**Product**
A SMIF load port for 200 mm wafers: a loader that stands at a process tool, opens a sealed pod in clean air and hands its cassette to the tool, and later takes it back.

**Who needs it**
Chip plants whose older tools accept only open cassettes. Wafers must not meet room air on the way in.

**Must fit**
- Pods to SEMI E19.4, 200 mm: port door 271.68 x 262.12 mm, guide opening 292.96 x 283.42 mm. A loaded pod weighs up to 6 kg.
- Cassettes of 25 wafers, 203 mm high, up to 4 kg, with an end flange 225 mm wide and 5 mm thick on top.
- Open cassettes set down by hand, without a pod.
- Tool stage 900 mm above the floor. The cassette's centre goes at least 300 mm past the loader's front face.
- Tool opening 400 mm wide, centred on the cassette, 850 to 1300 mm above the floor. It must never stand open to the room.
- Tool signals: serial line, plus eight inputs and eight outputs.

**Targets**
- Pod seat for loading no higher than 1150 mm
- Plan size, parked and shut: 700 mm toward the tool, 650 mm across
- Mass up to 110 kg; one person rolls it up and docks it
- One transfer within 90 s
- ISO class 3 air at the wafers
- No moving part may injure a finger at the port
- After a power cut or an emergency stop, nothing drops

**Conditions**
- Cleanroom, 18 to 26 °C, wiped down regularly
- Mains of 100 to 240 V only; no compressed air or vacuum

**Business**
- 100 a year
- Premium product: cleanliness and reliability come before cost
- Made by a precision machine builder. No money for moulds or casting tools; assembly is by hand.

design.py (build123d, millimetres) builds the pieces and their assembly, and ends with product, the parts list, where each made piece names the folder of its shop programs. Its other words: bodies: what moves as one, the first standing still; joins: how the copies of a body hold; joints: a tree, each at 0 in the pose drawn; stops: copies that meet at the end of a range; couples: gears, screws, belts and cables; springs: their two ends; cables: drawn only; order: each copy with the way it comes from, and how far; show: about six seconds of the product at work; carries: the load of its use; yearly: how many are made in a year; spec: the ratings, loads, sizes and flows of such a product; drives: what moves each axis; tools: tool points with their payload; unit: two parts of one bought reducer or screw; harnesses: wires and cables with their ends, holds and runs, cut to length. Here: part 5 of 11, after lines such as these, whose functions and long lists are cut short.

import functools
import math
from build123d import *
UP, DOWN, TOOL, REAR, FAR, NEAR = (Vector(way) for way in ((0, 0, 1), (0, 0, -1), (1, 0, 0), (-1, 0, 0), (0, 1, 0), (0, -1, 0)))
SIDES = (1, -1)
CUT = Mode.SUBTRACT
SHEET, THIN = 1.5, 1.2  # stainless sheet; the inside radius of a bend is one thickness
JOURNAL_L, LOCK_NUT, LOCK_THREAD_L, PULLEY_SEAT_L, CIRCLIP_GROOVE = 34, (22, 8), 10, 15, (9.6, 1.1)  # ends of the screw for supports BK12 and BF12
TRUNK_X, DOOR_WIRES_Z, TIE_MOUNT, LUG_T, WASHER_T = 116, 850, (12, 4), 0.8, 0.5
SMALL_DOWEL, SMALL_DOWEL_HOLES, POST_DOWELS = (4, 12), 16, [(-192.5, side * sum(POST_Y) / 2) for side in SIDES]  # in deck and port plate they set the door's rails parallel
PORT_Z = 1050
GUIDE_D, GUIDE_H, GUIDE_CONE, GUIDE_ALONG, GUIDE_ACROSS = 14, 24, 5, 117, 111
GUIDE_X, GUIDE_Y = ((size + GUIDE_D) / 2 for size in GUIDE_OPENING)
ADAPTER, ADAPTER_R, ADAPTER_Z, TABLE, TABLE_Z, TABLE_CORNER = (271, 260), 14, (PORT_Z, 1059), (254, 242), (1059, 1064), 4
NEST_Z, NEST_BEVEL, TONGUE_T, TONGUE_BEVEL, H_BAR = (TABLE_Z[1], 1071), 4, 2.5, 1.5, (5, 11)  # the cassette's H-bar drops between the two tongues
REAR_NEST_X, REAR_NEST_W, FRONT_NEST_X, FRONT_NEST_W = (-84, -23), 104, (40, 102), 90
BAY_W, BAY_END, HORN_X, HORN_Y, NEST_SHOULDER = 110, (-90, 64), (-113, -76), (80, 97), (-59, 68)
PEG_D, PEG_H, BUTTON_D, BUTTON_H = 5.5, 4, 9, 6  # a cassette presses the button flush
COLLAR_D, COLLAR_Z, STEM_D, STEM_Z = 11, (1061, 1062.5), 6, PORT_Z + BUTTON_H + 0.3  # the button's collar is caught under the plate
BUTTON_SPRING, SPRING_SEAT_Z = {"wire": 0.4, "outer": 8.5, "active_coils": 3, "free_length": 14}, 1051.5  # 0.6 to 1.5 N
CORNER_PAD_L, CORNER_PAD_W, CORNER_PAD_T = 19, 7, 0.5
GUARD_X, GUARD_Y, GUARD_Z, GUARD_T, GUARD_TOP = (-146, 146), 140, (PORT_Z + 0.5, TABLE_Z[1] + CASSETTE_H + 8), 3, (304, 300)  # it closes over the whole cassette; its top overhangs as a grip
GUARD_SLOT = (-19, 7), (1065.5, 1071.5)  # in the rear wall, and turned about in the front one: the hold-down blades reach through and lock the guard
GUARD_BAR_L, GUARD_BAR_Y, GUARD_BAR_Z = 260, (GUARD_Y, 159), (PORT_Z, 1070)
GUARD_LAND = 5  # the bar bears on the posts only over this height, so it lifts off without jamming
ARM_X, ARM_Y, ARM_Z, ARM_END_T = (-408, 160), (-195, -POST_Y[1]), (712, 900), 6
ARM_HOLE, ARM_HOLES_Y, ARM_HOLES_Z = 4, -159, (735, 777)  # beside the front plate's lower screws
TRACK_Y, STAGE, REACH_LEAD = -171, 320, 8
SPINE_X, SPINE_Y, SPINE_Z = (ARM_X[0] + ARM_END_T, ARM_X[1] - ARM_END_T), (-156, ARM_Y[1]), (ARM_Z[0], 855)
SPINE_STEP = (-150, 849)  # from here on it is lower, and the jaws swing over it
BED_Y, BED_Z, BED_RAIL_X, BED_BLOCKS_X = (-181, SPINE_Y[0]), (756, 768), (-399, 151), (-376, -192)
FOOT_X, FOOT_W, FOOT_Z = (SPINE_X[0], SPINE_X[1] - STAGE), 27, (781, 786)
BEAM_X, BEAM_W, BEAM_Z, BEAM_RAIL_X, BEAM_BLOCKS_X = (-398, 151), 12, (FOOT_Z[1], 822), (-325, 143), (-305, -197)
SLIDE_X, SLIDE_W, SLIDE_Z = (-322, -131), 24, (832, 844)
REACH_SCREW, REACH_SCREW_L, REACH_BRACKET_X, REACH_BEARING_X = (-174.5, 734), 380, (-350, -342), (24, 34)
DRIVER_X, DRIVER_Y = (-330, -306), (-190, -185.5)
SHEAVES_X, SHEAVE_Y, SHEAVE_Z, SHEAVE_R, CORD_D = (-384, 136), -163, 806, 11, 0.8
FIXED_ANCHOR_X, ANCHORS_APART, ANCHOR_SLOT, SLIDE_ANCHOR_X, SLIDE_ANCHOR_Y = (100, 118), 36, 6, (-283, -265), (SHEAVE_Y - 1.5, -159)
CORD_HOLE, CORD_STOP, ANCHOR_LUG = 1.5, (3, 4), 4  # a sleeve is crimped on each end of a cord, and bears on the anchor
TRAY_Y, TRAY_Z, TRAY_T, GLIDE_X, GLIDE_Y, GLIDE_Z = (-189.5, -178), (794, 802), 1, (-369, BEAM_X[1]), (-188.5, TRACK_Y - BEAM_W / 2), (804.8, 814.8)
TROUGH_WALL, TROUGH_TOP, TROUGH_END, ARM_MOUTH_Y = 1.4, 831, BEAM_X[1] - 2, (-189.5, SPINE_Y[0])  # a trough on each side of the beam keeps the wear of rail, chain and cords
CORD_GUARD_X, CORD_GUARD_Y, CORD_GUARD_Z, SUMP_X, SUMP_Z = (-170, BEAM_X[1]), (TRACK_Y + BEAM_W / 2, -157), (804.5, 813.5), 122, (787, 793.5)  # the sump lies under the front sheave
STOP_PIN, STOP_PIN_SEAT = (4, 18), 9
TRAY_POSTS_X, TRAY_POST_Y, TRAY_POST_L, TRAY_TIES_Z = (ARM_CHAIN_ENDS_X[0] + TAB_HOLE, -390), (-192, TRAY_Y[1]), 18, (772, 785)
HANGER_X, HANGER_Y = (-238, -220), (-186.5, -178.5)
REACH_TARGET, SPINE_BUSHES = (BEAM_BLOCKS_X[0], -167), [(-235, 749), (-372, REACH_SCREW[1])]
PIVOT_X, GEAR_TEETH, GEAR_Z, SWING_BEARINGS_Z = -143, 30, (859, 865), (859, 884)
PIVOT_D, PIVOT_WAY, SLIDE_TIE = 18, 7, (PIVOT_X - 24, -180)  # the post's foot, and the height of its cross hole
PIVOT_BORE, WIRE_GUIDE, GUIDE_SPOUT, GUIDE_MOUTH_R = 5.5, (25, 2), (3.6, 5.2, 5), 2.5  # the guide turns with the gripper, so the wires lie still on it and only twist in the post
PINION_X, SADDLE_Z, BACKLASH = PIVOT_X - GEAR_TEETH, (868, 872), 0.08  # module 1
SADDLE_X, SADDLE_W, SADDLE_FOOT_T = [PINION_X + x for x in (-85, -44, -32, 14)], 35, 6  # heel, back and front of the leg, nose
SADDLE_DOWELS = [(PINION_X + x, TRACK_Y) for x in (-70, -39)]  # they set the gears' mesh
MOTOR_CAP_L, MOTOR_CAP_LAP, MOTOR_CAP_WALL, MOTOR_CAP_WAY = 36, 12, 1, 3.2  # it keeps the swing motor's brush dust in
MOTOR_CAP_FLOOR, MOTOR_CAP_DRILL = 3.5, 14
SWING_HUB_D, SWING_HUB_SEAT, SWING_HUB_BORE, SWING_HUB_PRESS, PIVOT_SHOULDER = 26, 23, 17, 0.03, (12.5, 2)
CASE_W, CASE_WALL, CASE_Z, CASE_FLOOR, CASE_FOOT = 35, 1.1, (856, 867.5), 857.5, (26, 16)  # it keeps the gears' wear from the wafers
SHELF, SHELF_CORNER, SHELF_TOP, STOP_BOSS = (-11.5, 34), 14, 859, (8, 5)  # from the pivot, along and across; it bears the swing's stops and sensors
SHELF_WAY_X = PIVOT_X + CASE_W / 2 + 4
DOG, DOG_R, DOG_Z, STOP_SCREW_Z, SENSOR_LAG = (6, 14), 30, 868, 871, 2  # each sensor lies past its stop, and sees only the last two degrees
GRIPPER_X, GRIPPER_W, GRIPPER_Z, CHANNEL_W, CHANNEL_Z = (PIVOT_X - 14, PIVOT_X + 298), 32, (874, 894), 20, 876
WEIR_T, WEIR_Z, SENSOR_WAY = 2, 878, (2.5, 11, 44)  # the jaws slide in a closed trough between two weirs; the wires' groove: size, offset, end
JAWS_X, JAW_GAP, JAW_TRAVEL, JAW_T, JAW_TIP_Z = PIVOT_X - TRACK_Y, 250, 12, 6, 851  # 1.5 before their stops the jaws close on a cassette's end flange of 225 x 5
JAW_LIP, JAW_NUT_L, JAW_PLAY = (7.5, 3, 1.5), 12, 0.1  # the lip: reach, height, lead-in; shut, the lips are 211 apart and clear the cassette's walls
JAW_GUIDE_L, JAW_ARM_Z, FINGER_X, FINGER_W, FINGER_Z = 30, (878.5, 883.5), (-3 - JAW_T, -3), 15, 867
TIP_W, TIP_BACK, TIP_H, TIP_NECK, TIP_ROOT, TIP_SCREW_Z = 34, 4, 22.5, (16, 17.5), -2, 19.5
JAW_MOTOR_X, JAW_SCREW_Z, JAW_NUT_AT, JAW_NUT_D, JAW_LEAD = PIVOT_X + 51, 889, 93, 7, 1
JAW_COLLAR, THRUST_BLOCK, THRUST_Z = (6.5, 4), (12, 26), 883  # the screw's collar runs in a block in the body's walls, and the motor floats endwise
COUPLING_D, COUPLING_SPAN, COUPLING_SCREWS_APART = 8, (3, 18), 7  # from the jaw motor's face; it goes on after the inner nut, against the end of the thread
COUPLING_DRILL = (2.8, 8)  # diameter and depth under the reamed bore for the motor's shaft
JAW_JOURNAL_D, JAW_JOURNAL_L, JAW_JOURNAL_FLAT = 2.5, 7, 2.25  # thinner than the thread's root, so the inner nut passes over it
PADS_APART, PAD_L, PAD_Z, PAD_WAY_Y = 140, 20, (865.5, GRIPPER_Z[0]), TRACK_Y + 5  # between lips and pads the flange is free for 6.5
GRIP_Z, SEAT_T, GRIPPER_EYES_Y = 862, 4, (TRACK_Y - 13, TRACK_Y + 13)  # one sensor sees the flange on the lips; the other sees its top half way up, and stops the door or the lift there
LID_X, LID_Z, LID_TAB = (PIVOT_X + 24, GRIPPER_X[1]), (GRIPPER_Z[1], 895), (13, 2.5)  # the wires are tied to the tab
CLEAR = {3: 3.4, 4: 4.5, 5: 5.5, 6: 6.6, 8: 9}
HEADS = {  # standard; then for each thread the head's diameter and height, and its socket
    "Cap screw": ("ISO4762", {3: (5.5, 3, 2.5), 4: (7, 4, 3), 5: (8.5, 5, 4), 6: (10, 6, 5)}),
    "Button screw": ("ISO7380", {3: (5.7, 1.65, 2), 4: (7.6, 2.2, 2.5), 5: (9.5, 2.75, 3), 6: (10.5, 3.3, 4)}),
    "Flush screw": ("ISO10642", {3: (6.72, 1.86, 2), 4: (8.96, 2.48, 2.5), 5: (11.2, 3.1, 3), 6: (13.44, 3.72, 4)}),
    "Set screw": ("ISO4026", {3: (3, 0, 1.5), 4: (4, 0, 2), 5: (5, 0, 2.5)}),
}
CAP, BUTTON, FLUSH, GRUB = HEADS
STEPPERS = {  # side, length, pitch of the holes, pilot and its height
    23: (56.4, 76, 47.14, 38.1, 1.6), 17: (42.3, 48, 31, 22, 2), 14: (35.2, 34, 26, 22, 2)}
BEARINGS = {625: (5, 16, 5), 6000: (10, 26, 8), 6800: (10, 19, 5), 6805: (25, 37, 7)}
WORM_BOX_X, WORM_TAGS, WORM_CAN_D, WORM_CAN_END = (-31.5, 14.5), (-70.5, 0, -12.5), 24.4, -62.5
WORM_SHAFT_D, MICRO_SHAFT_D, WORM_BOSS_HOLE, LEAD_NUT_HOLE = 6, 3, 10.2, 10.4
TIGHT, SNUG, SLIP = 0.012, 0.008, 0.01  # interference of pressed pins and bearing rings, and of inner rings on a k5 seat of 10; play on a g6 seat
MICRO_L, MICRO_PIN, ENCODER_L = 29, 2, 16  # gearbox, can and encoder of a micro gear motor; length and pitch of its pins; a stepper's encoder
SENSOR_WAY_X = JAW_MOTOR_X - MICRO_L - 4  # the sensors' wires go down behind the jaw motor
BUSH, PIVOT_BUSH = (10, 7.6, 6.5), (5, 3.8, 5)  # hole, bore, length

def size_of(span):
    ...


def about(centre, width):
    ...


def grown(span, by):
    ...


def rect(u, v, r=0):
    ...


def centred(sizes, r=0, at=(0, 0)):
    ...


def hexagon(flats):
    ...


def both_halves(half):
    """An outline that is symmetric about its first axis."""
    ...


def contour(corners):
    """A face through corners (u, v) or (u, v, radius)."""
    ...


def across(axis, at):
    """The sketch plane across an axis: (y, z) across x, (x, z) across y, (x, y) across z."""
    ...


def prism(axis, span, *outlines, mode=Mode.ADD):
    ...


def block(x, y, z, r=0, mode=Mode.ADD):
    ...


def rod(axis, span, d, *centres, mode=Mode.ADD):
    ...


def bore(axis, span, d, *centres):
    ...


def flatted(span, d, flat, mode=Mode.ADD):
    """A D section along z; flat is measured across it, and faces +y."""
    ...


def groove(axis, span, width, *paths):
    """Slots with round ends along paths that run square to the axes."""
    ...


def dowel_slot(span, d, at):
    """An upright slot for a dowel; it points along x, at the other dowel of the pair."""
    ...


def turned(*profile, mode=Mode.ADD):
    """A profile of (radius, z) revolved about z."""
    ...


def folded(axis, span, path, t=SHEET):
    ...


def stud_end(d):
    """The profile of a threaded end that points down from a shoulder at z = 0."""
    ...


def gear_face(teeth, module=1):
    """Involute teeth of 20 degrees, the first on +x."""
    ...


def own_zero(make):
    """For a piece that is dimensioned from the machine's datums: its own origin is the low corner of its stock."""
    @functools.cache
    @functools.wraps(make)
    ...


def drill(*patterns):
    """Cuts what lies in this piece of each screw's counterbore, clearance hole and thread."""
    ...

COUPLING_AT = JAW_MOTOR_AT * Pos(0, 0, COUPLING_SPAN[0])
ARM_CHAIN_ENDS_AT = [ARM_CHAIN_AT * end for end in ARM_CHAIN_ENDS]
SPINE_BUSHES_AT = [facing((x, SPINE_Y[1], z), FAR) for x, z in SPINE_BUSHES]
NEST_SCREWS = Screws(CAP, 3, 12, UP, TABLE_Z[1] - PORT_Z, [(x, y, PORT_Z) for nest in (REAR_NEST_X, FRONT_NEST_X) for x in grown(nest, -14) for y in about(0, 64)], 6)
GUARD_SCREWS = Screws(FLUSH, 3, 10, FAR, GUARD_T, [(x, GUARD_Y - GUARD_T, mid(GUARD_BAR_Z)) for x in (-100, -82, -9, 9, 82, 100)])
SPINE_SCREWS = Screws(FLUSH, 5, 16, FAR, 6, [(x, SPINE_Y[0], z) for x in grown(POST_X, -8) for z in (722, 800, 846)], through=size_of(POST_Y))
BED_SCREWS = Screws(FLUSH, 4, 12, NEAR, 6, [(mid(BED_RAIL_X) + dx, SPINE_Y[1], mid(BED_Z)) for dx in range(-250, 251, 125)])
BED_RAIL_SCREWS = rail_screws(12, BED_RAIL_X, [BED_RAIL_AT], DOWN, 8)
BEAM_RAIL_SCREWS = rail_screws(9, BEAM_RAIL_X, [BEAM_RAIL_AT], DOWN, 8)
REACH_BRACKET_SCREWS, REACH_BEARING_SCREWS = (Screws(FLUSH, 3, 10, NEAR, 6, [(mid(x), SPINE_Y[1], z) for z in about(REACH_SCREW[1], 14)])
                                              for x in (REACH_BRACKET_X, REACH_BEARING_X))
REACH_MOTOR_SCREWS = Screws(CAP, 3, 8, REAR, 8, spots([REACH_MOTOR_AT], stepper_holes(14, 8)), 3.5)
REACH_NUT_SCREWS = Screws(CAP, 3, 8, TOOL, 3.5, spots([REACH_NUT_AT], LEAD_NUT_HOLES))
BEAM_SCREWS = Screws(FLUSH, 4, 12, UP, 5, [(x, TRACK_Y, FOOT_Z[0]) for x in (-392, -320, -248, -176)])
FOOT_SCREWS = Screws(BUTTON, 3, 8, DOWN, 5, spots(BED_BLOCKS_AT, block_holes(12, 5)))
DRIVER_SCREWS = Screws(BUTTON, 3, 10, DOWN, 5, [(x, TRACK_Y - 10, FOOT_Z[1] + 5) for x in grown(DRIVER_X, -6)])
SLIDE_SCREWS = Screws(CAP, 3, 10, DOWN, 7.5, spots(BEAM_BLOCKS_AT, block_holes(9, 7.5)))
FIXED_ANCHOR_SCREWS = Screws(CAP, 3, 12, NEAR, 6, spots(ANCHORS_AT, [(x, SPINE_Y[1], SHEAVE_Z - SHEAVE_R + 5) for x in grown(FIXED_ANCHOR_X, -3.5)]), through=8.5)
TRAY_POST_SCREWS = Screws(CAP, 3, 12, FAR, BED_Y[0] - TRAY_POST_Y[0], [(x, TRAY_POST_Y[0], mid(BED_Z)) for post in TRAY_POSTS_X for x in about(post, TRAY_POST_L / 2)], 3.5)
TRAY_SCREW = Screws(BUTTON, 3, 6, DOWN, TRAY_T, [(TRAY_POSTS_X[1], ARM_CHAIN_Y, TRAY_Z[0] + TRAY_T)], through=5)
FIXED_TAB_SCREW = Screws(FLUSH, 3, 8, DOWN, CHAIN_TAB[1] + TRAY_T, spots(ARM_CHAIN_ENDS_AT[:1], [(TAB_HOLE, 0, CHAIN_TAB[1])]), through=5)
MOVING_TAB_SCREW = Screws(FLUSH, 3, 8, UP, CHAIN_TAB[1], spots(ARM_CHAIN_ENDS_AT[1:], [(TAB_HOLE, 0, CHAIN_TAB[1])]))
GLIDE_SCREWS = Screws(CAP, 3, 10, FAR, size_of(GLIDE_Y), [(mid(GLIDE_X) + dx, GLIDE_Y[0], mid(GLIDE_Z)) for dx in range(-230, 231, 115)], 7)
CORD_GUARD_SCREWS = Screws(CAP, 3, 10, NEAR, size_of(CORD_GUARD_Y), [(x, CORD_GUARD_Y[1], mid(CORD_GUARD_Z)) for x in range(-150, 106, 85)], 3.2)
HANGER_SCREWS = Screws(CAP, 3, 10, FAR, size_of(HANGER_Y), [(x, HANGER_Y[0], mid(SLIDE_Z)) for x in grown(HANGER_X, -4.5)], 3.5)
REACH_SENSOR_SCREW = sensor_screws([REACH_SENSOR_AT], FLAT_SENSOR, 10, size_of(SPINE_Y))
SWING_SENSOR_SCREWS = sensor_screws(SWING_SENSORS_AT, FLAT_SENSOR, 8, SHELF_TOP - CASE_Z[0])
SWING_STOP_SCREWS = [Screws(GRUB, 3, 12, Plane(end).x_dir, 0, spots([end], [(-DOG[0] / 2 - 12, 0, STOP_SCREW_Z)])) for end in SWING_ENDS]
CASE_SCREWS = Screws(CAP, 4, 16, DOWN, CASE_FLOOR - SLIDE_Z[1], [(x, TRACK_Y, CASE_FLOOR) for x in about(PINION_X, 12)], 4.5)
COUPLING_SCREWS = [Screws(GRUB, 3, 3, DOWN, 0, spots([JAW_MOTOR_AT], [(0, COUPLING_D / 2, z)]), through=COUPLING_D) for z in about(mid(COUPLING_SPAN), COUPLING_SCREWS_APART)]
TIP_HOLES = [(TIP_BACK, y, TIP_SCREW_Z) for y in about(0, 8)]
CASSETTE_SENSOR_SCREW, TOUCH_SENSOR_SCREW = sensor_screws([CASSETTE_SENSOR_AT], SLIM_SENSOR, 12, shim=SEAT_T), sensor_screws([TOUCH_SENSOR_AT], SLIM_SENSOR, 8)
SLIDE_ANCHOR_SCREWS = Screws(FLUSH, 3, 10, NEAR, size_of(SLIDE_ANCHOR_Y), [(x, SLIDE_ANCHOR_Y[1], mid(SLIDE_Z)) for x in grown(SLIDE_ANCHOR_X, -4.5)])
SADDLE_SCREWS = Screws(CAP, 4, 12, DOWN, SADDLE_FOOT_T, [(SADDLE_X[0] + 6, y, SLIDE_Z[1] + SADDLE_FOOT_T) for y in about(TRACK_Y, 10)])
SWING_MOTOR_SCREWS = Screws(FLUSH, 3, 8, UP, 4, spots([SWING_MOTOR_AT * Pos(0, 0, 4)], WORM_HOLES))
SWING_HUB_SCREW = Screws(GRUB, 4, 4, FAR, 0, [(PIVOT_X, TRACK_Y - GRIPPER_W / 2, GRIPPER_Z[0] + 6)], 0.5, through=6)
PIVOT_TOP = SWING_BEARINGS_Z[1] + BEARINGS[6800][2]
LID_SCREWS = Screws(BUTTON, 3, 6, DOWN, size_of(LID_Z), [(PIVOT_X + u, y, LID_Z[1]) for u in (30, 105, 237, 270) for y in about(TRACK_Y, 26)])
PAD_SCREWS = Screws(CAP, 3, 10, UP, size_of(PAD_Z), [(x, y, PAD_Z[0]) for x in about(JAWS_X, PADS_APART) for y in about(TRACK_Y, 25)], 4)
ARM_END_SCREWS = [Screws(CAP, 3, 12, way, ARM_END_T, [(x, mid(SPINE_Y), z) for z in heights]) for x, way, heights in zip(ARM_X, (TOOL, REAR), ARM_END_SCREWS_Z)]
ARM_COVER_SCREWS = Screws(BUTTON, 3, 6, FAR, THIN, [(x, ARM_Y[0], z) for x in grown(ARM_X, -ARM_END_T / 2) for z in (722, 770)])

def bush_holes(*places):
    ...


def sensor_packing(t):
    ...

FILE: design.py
def tongue(x):
    top, (left, right) = NEST_Z[0] + TONGUE_T, grown(H_BAR, TONGUE_BEVEL)
    block(x, about(0, REAR_NEST_W), (top, NEST_Z[1]), mode=CUT)
    prism("y", about(0, REAR_NEST_W), [(left, top), (H_BAR[0], top - TONGUE_BEVEL), (H_BAR[1], top - TONGUE_BEVEL), (right, top)], mode=CUT)  # leads the bar in


@own_zero
def make_rear_nest():
    corner, end, (tip, root), (inner, outer) = Vector(REAR_NEST_X[0], BAY_W / 2), Vector(BAY_END), HORN_X, HORN_Y
    run_out = corner + (end - corner) * 1.5
    with BuildPart() as nest:
        prism("z", NEST_Z, both_halves([(corner.X, corner.Y, 6), BAY_END, (end.X, inner, 7), (tip, inner), (tip, outer), (root, outer),
                                        NEST_SHOULDER, (NEST_SHOULDER[0], REAR_NEST_W / 2, 4), (H_BAR[0], REAR_NEST_W / 2)]))
        bay = across("z", NEST_Z[1] - NEST_BEVEL) * contour(both_halves([(corner.X, corner.Y, 6), (run_out.X, run_out.Y), (tip, run_out.Y)]))
        extrude(bay, NEST_BEVEL, dir=UP, taper=-45, mode=CUT)
        tongue((REAR_NEST_X[1], H_BAR[0]))
        drill(NEST_SCREWS)
    return nest.part


@own_zero
def make_front_nest():
    with BuildPart() as nest:
        block((H_BAR[1], FRONT_NEST_X[1]), about(0, FRONT_NEST_W), NEST_Z)
        tongue((H_BAR[1], FRONT_NEST_X[0]))
        drill(NEST_SCREWS)
    return nest.part


def stud_head(d, high):
    return [(d / 2, high - 0.5), (d / 2 - 0.5, high), (0, high)]


def make_adapter_peg():
    with BuildPart() as peg:
        turned(*stud_end(3), (PEG_D / 2, 0), *stud_head(PEG_D, PEG_H))
    return peg.part


def make_cassette_button():
    d, (end, under, over) = BUTTON_D - 0.1, (z - TABLE_Z[1] for z in (STEM_Z, *COLLAR_Z))
    with BuildPart() as button:
        turned((0, end), (STEM_D / 2, end), (STEM_D / 2, under), (COLLAR_D / 2, under), (COLLAR_D / 2, over), (d / 2, over), *stud_head(d, BUTTON_H))
    return button.part


def make_button_spring():
    return ring(BUTTON_SPRING["outer"] - 2 * BUTTON_SPRING["wire"], BUTTON_SPRING["outer"], (0, COLLAR_Z[0] - SPRING_SEAT_Z))


def make_corner_pad():
    with BuildPart() as corner:
        prism("z", (0, CORNER_PAD_T), [(0, -TABLE_CORNER), (-TABLE_CORNER, 0), (-CORNER_PAD_L, 0), (-CORNER_PAD_W, -CORNER_PAD_W), (0, -CORNER_PAD_L)])
    return corner.part


@own_zero
def make_guard():
    rear, front = GUARD_X[0], GUARD_X[1] - GUARD_T
    with BuildPart() as guard:
        folded("z", GUARD_Z, [(front, GUARD_Y), (rear, GUARD_Y), (rear, -GUARD_Y), (front, -GUARD_Y)], GUARD_T)
        prism("x", (rear, rear + GUARD_T), rect(*GUARD_SLOT, 2), mode=CUT)
        drill(GUARD_SCREWS)
    return guard.part


@own_zero
def make_guard_front():
    x, (y, z) = (GUARD_X[1] - GUARD_T, GUARD_X[1]), GUARD_SLOT
    with BuildPart() as pane:
        prism("x", x, rect(about(0, 2 * GUARD_Y), GUARD_Z))
        prism("x", x, rect((-y[1], -y[0]), z, 2), mode=CUT)
    return pane.part


@own_zero
def make_guard_top():
    with BuildPart() as pane:
        prism("z", (GUARD_Z[1], GUARD_Z[1] + GUARD_T), centred(GUARD_TOP, 8))
    return pane.part


@own_zero
def make_guard_bar():
    with BuildPart() as bar:
        block(about(0, GUARD_BAR_L), GUARD_BAR_Y, GUARD_BAR_Z)
        chamfer(bar.edges().filter_by(Axis.Z).group_by(Axis.Y)[-1], 3)
        for play, top in ((0.2, GUARD_BAR_Z[1]), (1.5, GUARD_BAR_Z[1] - GUARD_LAND)):
            bore("z", (PORT_Z, top), GUIDE_D + play, (GUIDE_ALONG, GUIDE_Y), (-GUIDE_ALONG, GUIDE_Y))
        drill(GUARD_SCREWS)
    return bar.part


# Arm

@own_zero
def make_arm_cover():
    (outer, inner), (low, top) = ARM_Y, ARM_Z
    with BuildPart() as cover:
        folded("x", ARM_X, [(inner - 1, top), (outer, top), (outer, low), (SPINE_Y[0] - 0.5, low)], THIN)
        drill(ARM_COVER_SCREWS)
    return cover.part


def arm_end(x):
    prism("x", x, rect((ARM_Y[0] + THIN, ARM_Y[1]), grown(ARM_Z, -THIN), 1.5))
    drill(*ARM_END_SCREWS, ARM_COVER_SCREWS)


@own_zero
def make_arm_rear_plate():
    with BuildPart() as plate:
        arm_end((ARM_X[0], SPINE_X[0]))
    return plate.part


@own_zero
def make_arm_front_plate():
    x, (left, right), low, step = (SPINE_X[1], ARM_X[1]), ARM_MOUTH_Y, BEAM_Z[0] - 2, SPINE_STEP[1]
    cheek = SLIDE_ANCHOR_Y[1] + 1
    with BuildPart() as plate:
        arm_end(x)
        prism("x", x, [(left, low, 3), (right, low, 3), (right, TROUGH_TOP + 1, 3), (cheek, TROUGH_TOP + 4), (cheek, step), (ARM_Y[1], step), (ARM_Y[1], ARM_Z[1]), (left, ARM_Z[1])], mode=CUT)
        bore("x", x, ARM_HOLE, *[(ARM_HOLES_Y, z) for z in ARM_HOLES_Z])
    return plate.part


@own_zero
def make_arm_spine():
    with BuildPart() as spine:
        block(SPINE_X, SPINE_Y, SPINE_Z)
        prism("y", SPINE_Y, rect((SPINE_STEP[0], 2 * SPINE_X[1]), (SPINE_STEP[1], ARM_Z[1]), 5), mode=CUT)
        for x, _, z in (place.position for place in FIXED_ANCHOR_SCREWS.places):  # the anchors slide to tension the cords
            groove("y", SPINE_Y, CLEAR[3], [(end, z) for end in about(x, ANCHOR_SLOT)])
        bush_holes(*SPINE_BUSHES_AT)
        drill(SPINE_SCREWS, BED_SCREWS, REACH_BRACKET_SCREWS, REACH_BEARING_SCREWS, REACH_SENSOR_SCREW, *ARM_END_SCREWS)
    return spine.part


@own_zero
def make_arm_bed():
    with BuildPart() as bed:
        block(BED_RAIL_X, BED_Y, BED_Z)
        drill(BED_SCREWS, BED_RAIL_SCREWS, TRAY_POST_SCREWS)
    return bed.part


@own_zero
def make_reach_motor_bracket():
    with BuildPart() as bracket:
        block(REACH_BRACKET_X, (REACH_SCREW[0] - 17.5, SPINE_Y[0]), about(REACH_SCREW[1], 36))
        bore("x", REACH_BRACKET_X, 12, REACH_SCREW)
        bore("x", (REACH_BRACKET_X[0], REACH_BRACKET_X[0] + 2.2), STEPPERS[14][3] + 0.1, REACH_SCREW)
        drill(REACH_BRACKET_SCREWS, REACH_MOTOR_SCREWS)
    return bracket.part


@own_zero
def make_reach_bearing_block():
    with BuildPart() as housing:
        block(REACH_BEARING_X, (REACH_SCREW[0] - 12, SPINE_Y[0]), about(REACH_SCREW[1], 25))
        bore("x", REACH_BEARING_X, 13, REACH_SCREW)
        bore("x", (REACH_BEARING_X[0], REACH_BEARING_X[0] + BEARINGS[625][2]), BEARINGS[625][1] - TIGHT, REACH_SCREW)
        drill(REACH_BEARING_SCREWS)
    return housing.part


@own_zero
def make_beam_driver():
    (outer, web), (low, high), inner, tab, top = DRIVER_Y, about(REACH_SCREW[1], 22), REACH_SCREW[0] + 12, TRACK_Y - BEAM_W / 2 - 0.5, FOOT_Z[1] + 5
    with BuildPart() as driver:  # reaches round the bed from the nut to the beam's foot
        prism("x", DRIVER_X, [(outer, low), (inner, low), (inner, high - 3), (inner - 4.5, high - 3), (inner - 4.5, high),
                              (web, high), (web, FOOT_Z[1]), (tab, FOOT_Z[1]), (tab, top), (outer, top)])
        bore("x", DRIVER_X, LEAD_NUT_HOLE, REACH_SCREW)
        drill(REACH_NUT_SCREWS, DRIVER_SCREWS)
    return driver.part


@own_zero
def make_beam_foot():
    with BuildPart() as foot:
        block(FOOT_X, about(TRACK_Y, FOOT_W), FOOT_Z)
        drill(BEAM_SCREWS, FOOT_SCREWS, DRIVER_SCREWS)
    return foot.part


@own_zero
def make_beam():
    with BuildPart() as beam:
        block(BEAM_X, about(TRACK_Y, BEAM_W), BEAM_Z)
        bore("z", (BEAM_Z[1] - STOP_PIN_SEAT, BEAM_Z[1]), STOP_PIN[0], *[(x, TRACK_Y) for x in grown(BEAM_RAIL_X, 2)])
        bore("y", about(TRACK_Y, BEAM_W), 4, *[(x, SHEAVE_Z) for x in SHEAVES_X])  # M4
        drill(BEAM_SCREWS, BEAM_RAIL_SCREWS, GLIDE_SCREWS, CORD_GUARD_SCREWS)
    return beam.part


def make_sheave():
    root, rim = SHEAVE_R - CORD_D / 2, SHEAVE_R + 1
    with BuildPart() as sheave:
        turned((2.55, -1.7), (rim, -1.7), (rim, -0.5), (root, -0.5), (root, 0.5), (rim, 0.5), (rim, 1.7), (2.55, 1.7))
    return sheave.part


@own_zero
def make_glide_strip():
    with BuildPart() as strip:  # bears the chain's upper run outside the housing, in a trough between its wall and the beam
        block(GLIDE_X, GLIDE_Y, (GLIDE_Z[0], TROUGH_TOP))
        block((BEAM_X[0], TROUGH_END), (GLIDE_Y[0] + TROUGH_WALL, TRACK_Y), (GLIDE_Z[1], TROUGH_TOP), 4.5, CUT)
        drill(GLIDE_SCREWS)
    return strip.part


@own_zero
def make_cord_guard():
    (rear, front), (inner, outer), (low, floor), (sump, weir) = CORD_GUARD_X, CORD_GUARD_Y, CORD_GUARD_Z, SUMP_Z
    wall = front - TROUGH_END
    with BuildPart() as guard:  # the trough on the wafers' side; the fixed anchors pass under it
        prism("y", CORD_GUARD_Y, [(rear, low), (SUMP_X, low, 3), (SUMP_X, sump, 2), (front, sump, 2), (front, TROUGH_TOP), (rear, TROUGH_TOP)])
        prism("y", (inner, outer - TROUGH_WALL), [(rear, floor), (SUMP_X - 3, floor), (SUMP_X - 3, weir), (SUMP_X + wall, weir), (SUMP_X + wall, sump + wall, 2.6),
                                                  (TROUGH_END, sump + wall, 2.6), (TROUGH_END, TROUGH_TOP), (rear, TROUGH_TOP)], mode=CUT)
        drill(CORD_GUARD_SCREWS)
    return guard.part


@own_zero
def make_chain_tray():
    (outer, inner), (low, top) = TRAY_Y, TRAY_Z
    with BuildPart() as tray:
        folded("x", grown(sorted(TRAY_POSTS_X), TRAY_POST_L / 2), [(outer, top), (outer, low), (inner, low)], TRAY_T)
        drill(TRAY_SCREW, FIXED_TAB_SCREW)
    return tray.part


@own_zero
def make_tray_post():
    (back, tip), web, top = TRAY_POST_Y, DRIVER_Y[1] - 0.5, TRAY_Z[0]
    with BuildPart() as post:  # reaches round the beam's foot
        prism("x", about(TRAY_POSTS_X[0], TRAY_POST_L),
              [(back, BED_Z[0]), (BED_Y[0], BED_Z[0]), (BED_Y[0], BED_Z[1]), (web, BED_Z[1]), (web, top - 5), (tip, top - 5), (tip, top), (back, top)])
        bore("y", (back, web), 4.5, *[(TRAY_POSTS_X[0] + 4, z) for z in TRAY_TIES_Z])  # for cable ties
        drill(TRAY_POST_SCREWS, FIXED_TAB_SCREW)
    return post.part


@own_zero
def make_chain_hanger():
    with BuildPart() as hanger:
        block(HANGER_X, HANGER_Y, (ARM_CHAIN_ENDS_AT[1].position.Z, SLIDE_Z[1]))
        drill(HANGER_SCREWS, MOVING_TAB_SCREW)
    return hanger.part


@own_zero
def make_fixed_anchor():
    z = SHEAVE_Z - SHEAVE_R
    with BuildPart() as anchor:
        block(FIXED_ANCHOR_X, (SHEAVE_Y - 1.5, SPINE_Y[0]), (z - 4, z + 9))
        bore("x", FIXED_ANCHOR_X, CORD_HOLE, (SHEAVE_Y, z))
        drill(FIXED_ANCHOR_SCREWS)
    return anchor.part


@own_zero
def make_slide_anchor():
    z = SHEAVE_Z + SHEAVE_R
    with BuildPart() as anchor:
        block(SLIDE_ANCHOR_X, SLIDE_ANCHOR_Y, (z - 2.5, SLIDE_Z[1]))
        prism("y", SLIDE_ANCHOR_Y, rect(grown(SLIDE_ANCHOR_X, -ANCHOR_LUG), (z - 8, z + 5), 2.6), mode=CUT)  # takes both cords' stops
        bore("x", SLIDE_ANCHOR_X, CORD_HOLE, (SHEAVE_Y, z))
        drill(SLIDE_ANCHOR_SCREWS)
    return anchor.part

@own_zero
def make_slide_bar():
    with BuildPart() as bar:
        block(SLIDE_X, about(TRACK_Y, SLIDE_W), SLIDE_Z)
        for place in SLIDE_SCREWS.places:  # open notches sink the screws' heads
            x, y, z = place.position
            prism("z", (z, SLIDE_Z[1]), centred((6.2, 12), 3.1, (x, y + math.copysign(2.9, y - TRACK_Y))), mode=CUT)
        block(grown(SLIDE_ANCHOR_X, 0.1), SLIDE_ANCHOR_Y, SLIDE_Z, mode=CUT)
        block(grown(HANGER_X, 0.1), HANGER_Y, SLIDE_Z, mode=CUT)
        block(about(SLIDE_TIE[0], TIE_MOUNT[0] + 4), (HANGER_Y[0], SLIDE_TIE[1]), SLIDE_Z, mode=CUT)  # sinks the wires' tie, which passes the front plate
        bore("z", (SLIDE_Z[1] - 6, SLIDE_Z[1]), 4, REACH_TARGET)
        bore("z", SLIDE_Z, 8, (PIVOT_X, TRACK_Y))  # M8
        bore("z", about(SLIDE_Z[1], SMALL_DOWEL_HOLES), SMALL_DOWEL[0], *SADDLE_DOWELS)
        drill(SLIDE_SCREWS, SLIDE_ANCHOR_SCREWS, SADDLE_SCREWS, HANGER_SCREWS, CASE_SCREWS)
    return bar.part


def make_pivot_post():
    seat, clip, r, (root, wide) = SWING_BEARINGS_Z[0] - SLIDE_Z[1], PIVOT_TOP + 0.1 - SLIDE_Z[1], (BEARINGS[6800][0] - SLIP) / 2, CIRCLIP_GROOVE
    top, (shoulder, step) = clip + 2.4, PIVOT_SHOULDER
    with BuildPart() as post:
        turned(*stud_end(8), (PIVOT_D / 2, 0), (PIVOT_D / 2, seat - step), (shoulder / 2, seat - step), (shoulder / 2, seat), (r, seat),
               (r, clip), (root / 2, clip), (root / 2, clip + wide), (r, clip + wide), (r, top - 0.4), (r - 0.4, top), (0, top))
        bore("z", (3, top), PIVOT_BORE)  # the gripper's wires go in by the tommy bar's hole, and twist along the axis
        bore("y", about(0, PIVOT_D), PIVOT_BUSH[0], (0, PIVOT_WAY))
    return post.part


def make_wire_guide():
    (d, thick), (inside, outside, long) = WIRE_GUIDE, GUIDE_SPOUT
    with BuildPart() as guide:
        turned((inside / 2, -long), (outside / 2, -long), (outside / 2, 0), (d / 2 + 0.04, 0), (d / 2 + 0.04, thick), (inside / 2, thick, GUIDE_MOUTH_R))
    return guide.part


def make_motor_cap():
    r, way, drill_r, floor = WORM_CAN_D / 2 - 0.04, MOTOR_CAP_WAY / 2, MOTOR_CAP_DRILL / 2, MOTOR_CAP_FLOOR
    with BuildPart() as cap:  # the drill's cone leads the wires to their hole
        turned((way, 0), (r + MOTOR_CAP_WALL, 0), (r + MOTOR_CAP_WALL, MOTOR_CAP_L), (r, MOTOR_CAP_L), (r, floor), (drill_r, floor), (way, floor - (drill_r - way) * math.tan(math.radians(20))))
    return cap.part


def make_swing_hub():
    low, (_, outer, wide) = GEAR_Z[0], BEARINGS[6800]
    seat, lead, neck, top = (SWING_HUB_SEAT + SWING_HUB_PRESS) / 2, (SWING_HUB_SEAT - 0.1) / 2, SWING_BEARINGS_Z[1] - low, PIVOT_TOP - low
    with BuildPart() as hub:
        extrude(gear_face(GEAR_TEETH), size_of(GEAR_Z), dir=UP)
        rod("z", (0, GRIPPER_Z[0] - low), SWING_HUB_D)
        turned((0, 0), (seat, 0), (seat, neck - 1), (lead, neck), (lead, top), (0, top))  # its thinner end leads in, and keeps the press off the upper bearing
        bore("z", (0, top), SWING_HUB_BORE)
        for z in SWING_BEARINGS_Z:
            bore("z", (z - low, z - low + wide), outer - TIGHT)
    return hub.part


def make_swing_pinion():
    with BuildPart() as pinion:
        extrude(Rot(0, 0, 180 / GEAR_TEETH) * gear_face(GEAR_TEETH), size_of(GEAR_Z), dir=UP)
        flatted((0, size_of(GEAR_Z)), 5.97, 5.48, CUT)
    return pinion.part


@own_zero
def make_gear_case():
    (low, high), r, (wide, thick) = SHELF, CASE_W / 2, STOP_BOSS
    x, y = grown((PINION_X, PIVOT_X), r), about(TRACK_Y, CASE_W)
    shelf = [(low, -r), (high - r - low, -r), (high, low), (high, high - SHELF_CORNER), (high - SHELF_CORNER, high), (low, high), (low, r, 3.5), (low - 8, r)]
    boss = rect(about(DOG_R, wide), (low, low + thick))
    from_pivot = lambda corners: [(PIVOT_X + u, TRACK_Y + v, *radius) for u, v, *radius in corners]
    with BuildPart() as case:
        block(x, y, CASE_Z, r)
        prism("z", (CASE_Z[0], SHELF_TOP), from_pivot(shelf))
        groove("z", CASE_Z, 7, [(SHELF_WAY_X, y[0]), (SHELF_WAY_X, y[0] + 4)])  # the sensors' wires come up here
        prism("z", (SHELF_TOP, GRIPPER_Z[0] - 0.5), from_pivot(boss), from_pivot([(v, u) for u, v, _ in boss]))
        prism("z", (SLIDE_Z[1], CASE_Z[0]), centred(CASE_FOOT, 2, (PINION_X, TRACK_Y)))
        block(grown(x, -CASE_WALL), grown(y, -CASE_WALL), (CASE_FLOOR, CASE_Z[1]), r - CASE_WALL, CUT)
        bore("z", CASE_Z, PIVOT_D + 0.1, (PIVOT_X, TRACK_Y))
        drill(CASE_SCREWS, SWING_SENSOR_SCREWS, *SWING_STOP_SCREWS)
    return case.part


@own_zero
def make_motor_saddle():
    low, under, (heel, back, leg, nose) = SLIDE_Z[1], SADDLE_Z[0], SADDLE_X
    with BuildPart() as saddle:
        prism("y", about(TRACK_Y, SLIDE_W), [(heel, low), (leg, low), (leg, under), (back, under), (back, low + SADDLE_FOOT_T), (heel, low + SADDLE_FOOT_T)])
        block((back, nose), about(TRACK_Y, SADDLE_W), SADDLE_Z)
        bore("z", SADDLE_Z, WORM_BOSS_HOLE, (PINION_X, TRACK_Y))
        dowel_slot((low, low + SADDLE_FOOT_T), SMALL_DOWEL[0], SADDLE_DOWELS[0])
        bore("z", about(low, SMALL_DOWEL_HOLES), SMALL_DOWEL[0], SADDLE_DOWELS[1])
        drill(SADDLE_SCREWS, SWING_MOTOR_SCREWS)
    return saddle.part


@own_zero
def make_gripper_body():
    (rear, tip), (near, far), (low, top), (way, offset, way_end) = GRIPPER_X, about(TRACK_Y, GRIPPER_W), GRIPPER_Z, SENSOR_WAY
    slot = (JAW_GAP / 2 + FINGER_X[0] - JAW_TRAVEL, JAW_GAP / 2 + FINGER_X[1])
    with BuildPart() as body:
        prism("z", GRIPPER_Z, [(PIVOT_X - 10, near + 7), (PIVOT_X - 4, near, 3), (tip, near, 3), (tip, far, 3), (PIVOT_X + 24, far), (PIVOT_X + 18, far - 2, 6), (PIVOT_X, far - 2)])
        rod("z", GRIPPER_Z, 2 * (PIVOT_X - rear), (PIVOT_X, TRACK_Y))
        bore("z", GRIPPER_Z, SWING_HUB_SEAT, (PIVOT_X, TRACK_Y))
        bore("z", (top - WIRE_GUIDE[1], top), WIRE_GUIDE[0], (PIVOT_X, TRACK_Y))
        bed, back, seat_y = (JAW_SCREW_Z - 5, top), JAW_MOTOR_X - MICRO_L - 0.3, about(TRACK_Y, 12.1)
        block((back, JAW_MOTOR_X), seat_y, bed, mode=CUT)
        groove("z", bed, 3.8, [(back + 1.9, y) for y in seat_y])  # clears the motor's corners
        block(about(back, 14), about(TRACK_Y, 10.4), bed, 1.9, CUT)  # for the terminals and their wires
        prism("z", (THRUST_Z, top), centred(THRUST_BLOCK, 1.6, (JAWS_X, TRACK_Y)), mode=CUT)
        bore("z", GRIPPER_Z, 3.4, (SENSOR_WAY_X, TRACK_Y))
        groove("z", (low, low + way), way, [(SENSOR_WAY_X, TRACK_Y), (SENSOR_WAY_X, TRACK_Y + offset), (PIVOT_X + way_end, TRACK_Y + offset)])
        bore("z", GRIPPER_Z, DOG[0], (PIVOT_X + DOG_R, TRACK_Y))
        block((JAW_MOTOR_X - 5, tip - 2), about(TRACK_Y, CHANNEL_W), (WEIR_Z, top), 2.1, CUT)
        block(about(JAWS_X, 2 * (slot[0] - WEIR_T)), about(TRACK_Y, CHANNEL_W), (CHANNEL_Z, top), 2.1, CUT)
        for side in SIDES:  # the slots' ends stop the jaws, and nothing rubs above them
            block(sorted(JAWS_X + side * u for u in slot), about(TRACK_Y, CHANNEL_W + 2), GRIPPER_Z, 2.6, CUT)
        drill(LID_SCREWS, PAD_SCREWS, CASSETTE_SENSOR_SCREW, TOUCH_SENSOR_SCREW, SWING_HUB_SCREW)
    return body.part


@own_zero
def make_gripper_lid():
    with BuildPart() as lid:
        block(LID_X, about(TRACK_Y, GRIPPER_W), LID_Z, 3)
        block((LID_X[0] - LID_TAB[0], LID_X[0]), about(TRACK_Y + LID_TAB[1], LID_TAB[1]), LID_Z)
        drill(LID_SCREWS)
    return lid.part


@own_zero
def make_thrust_block():
    (long, wide), (d, collar), top = THRUST_BLOCK, JAW_COLLAR, GRIPPER_Z[1]
    with BuildPart() as bearing:
        prism("z", (THRUST_Z, top), centred((long - JAW_PLAY, wide - JAW_PLAY), 1.6, (JAWS_X, TRACK_Y)))
        block(about(JAWS_X, long), about(TRACK_Y, 4.2), (JAW_SCREW_Z - 2.1, top), mode=CUT)
        prism("z", (JAW_SCREW_Z - d / 2 - 0.75, top), centred((collar + JAW_PLAY, d + 4.5), 1.6, (JAWS_X, TRACK_Y)), mode=CUT)
    return bearing.part


def make_jaw_coupling():
    r, long, edge = COUPLING_D / 2, size_of(COUPLING_SPAN), 0.3
    with BuildPart() as coupling:  # a set screw bears on the flat of each shaft
        turned((0, 0), (r - edge, 0), (r, edge), (r, long - edge), (r - edge, long), (0, long))
        bore("z", (0, long), JAW_JOURNAL_D)
        bore("z", (0, COUPLING_DRILL[1]), COUPLING_DRILL[0])
        bore("z", (0, long / 2), MICRO_SHAFT_D)
        add([COUPLING_AT.inverse() * screw.holes()[0] for screw in COUPLING_SCREWS], mode=CUT)
    return coupling.part


def make_sensor_seat():
    return sensor_packing(SEAT_T)


def make_jaw():
    """Its origin is that of its tip; the guide and the nut lie toward -x."""
    floor, top, axis, under, over, end = (z - JAW_TIP_Z for z in (CHANNEL_Z, GRIPPER_Z[1] - JAW_PLAY, JAW_SCREW_Z, *JAW_ARM_Z, FINGER_Z))
    front = JAW_NUT_AT + (JAW_NUT_L - JAW_GAP) / 2
    back = front - JAW_GUIDE_L
    with BuildPart() as jaw:
        prism("y", about(0, CHANNEL_W - JAW_PLAY), [(back, floor), (front, floor), (front, under), (FINGER_X[1], under), (FINGER_X[1], over), (front, over), (front, top), (back, top)])
        block(FINGER_X, about(0, FINGER_W), (end, under))
        bore("x", (back, front), JAW_NUT_D, (0, axis))
        bore("x", FINGER_X, 3, *[hole[1:] for hole in TIP_HOLES])  # M3
    return jaw.part


def make_jaw_tip():
    """The lip passes under the cassette's flange, and its ramp lifts one that lies low; the wall behind the lip centres the flange."""
    (reach, lip, lead_in), (neck, shoulder), seat, roof = JAW_LIP, TIP_NECK, FINGER_X[1], FINGER_Z - JAW_TIP_Z
    with BuildPart() as tip:
        prism("y", about(0, TIP_W), [(-reach, 0), (TIP_BACK, 0), (TIP_BACK, TIP_H), (seat, TIP_H), (seat, roof), (TIP_ROOT, roof),
                                     (TIP_ROOT, lip), (lead_in - reach, lip), (-reach, lip - lead_in)])
        prism("x", (seat, TIP_BACK), *[rect(sorted((side * neck / 2, side * TIP_W)), (shoulder, 2 * TIP_H), 3.5) for side in SIDES], mode=CUT)
        bore("x", (seat, TIP_BACK), CLEAR[3], *[hole[1:] for hole in TIP_HOLES])
    return tip.part


@own_zero
def make_centring_pad():
    with BuildPart() as rest:
        block(about(JAWS_X - PADS_APART / 2, PAD_L), about(TRACK_Y, GRIPPER_W + 2), PAD_Z)
        chamfer(rest.edges().filter_by(Axis.Y).group_by(Axis.Z)[0], 4)
        block(GRIPPER_X, about(PAD_WAY_Y, 4), (PAD_Z[1] - SENSOR_WAY[0], PAD_Z[1]), mode=CUT)  # for a sensor's wires
        drill(PAD_SCREWS)
    return rest.part


# Bought parts

@functools.cache
def make_screw(kind, d, length):
    head, high, socket = HEADS[kind][1][d]
    r, tip, rim = d / 2, 0.12 * d, head / 2
    crown = {CAP: [(r, 0), (rim, 0), (rim, 0.9 * high), (rim - 0.1 * high, high), (0, high)],
             BUTTON: [(r, 0), (rim, 0), (rim, 0.15 * high), (0.72 * rim, 0.76 * high, 0.8 * rim), (0.42 * rim, high), (0, high)],
             FLUSH: [(r, -high), (rim, 0), (0, 0)], GRUB: [(r, 0), (0, 0)]}[kind]
    with BuildPart() as screw:
        turned((0, -length), (r - tip, -length), (r, tip - length), *crown)
        prism("z", (crown[-1][1] - 0.35 * d, crown[-1][1]), hexagon(socket), mode=CUT)
    return screw.part
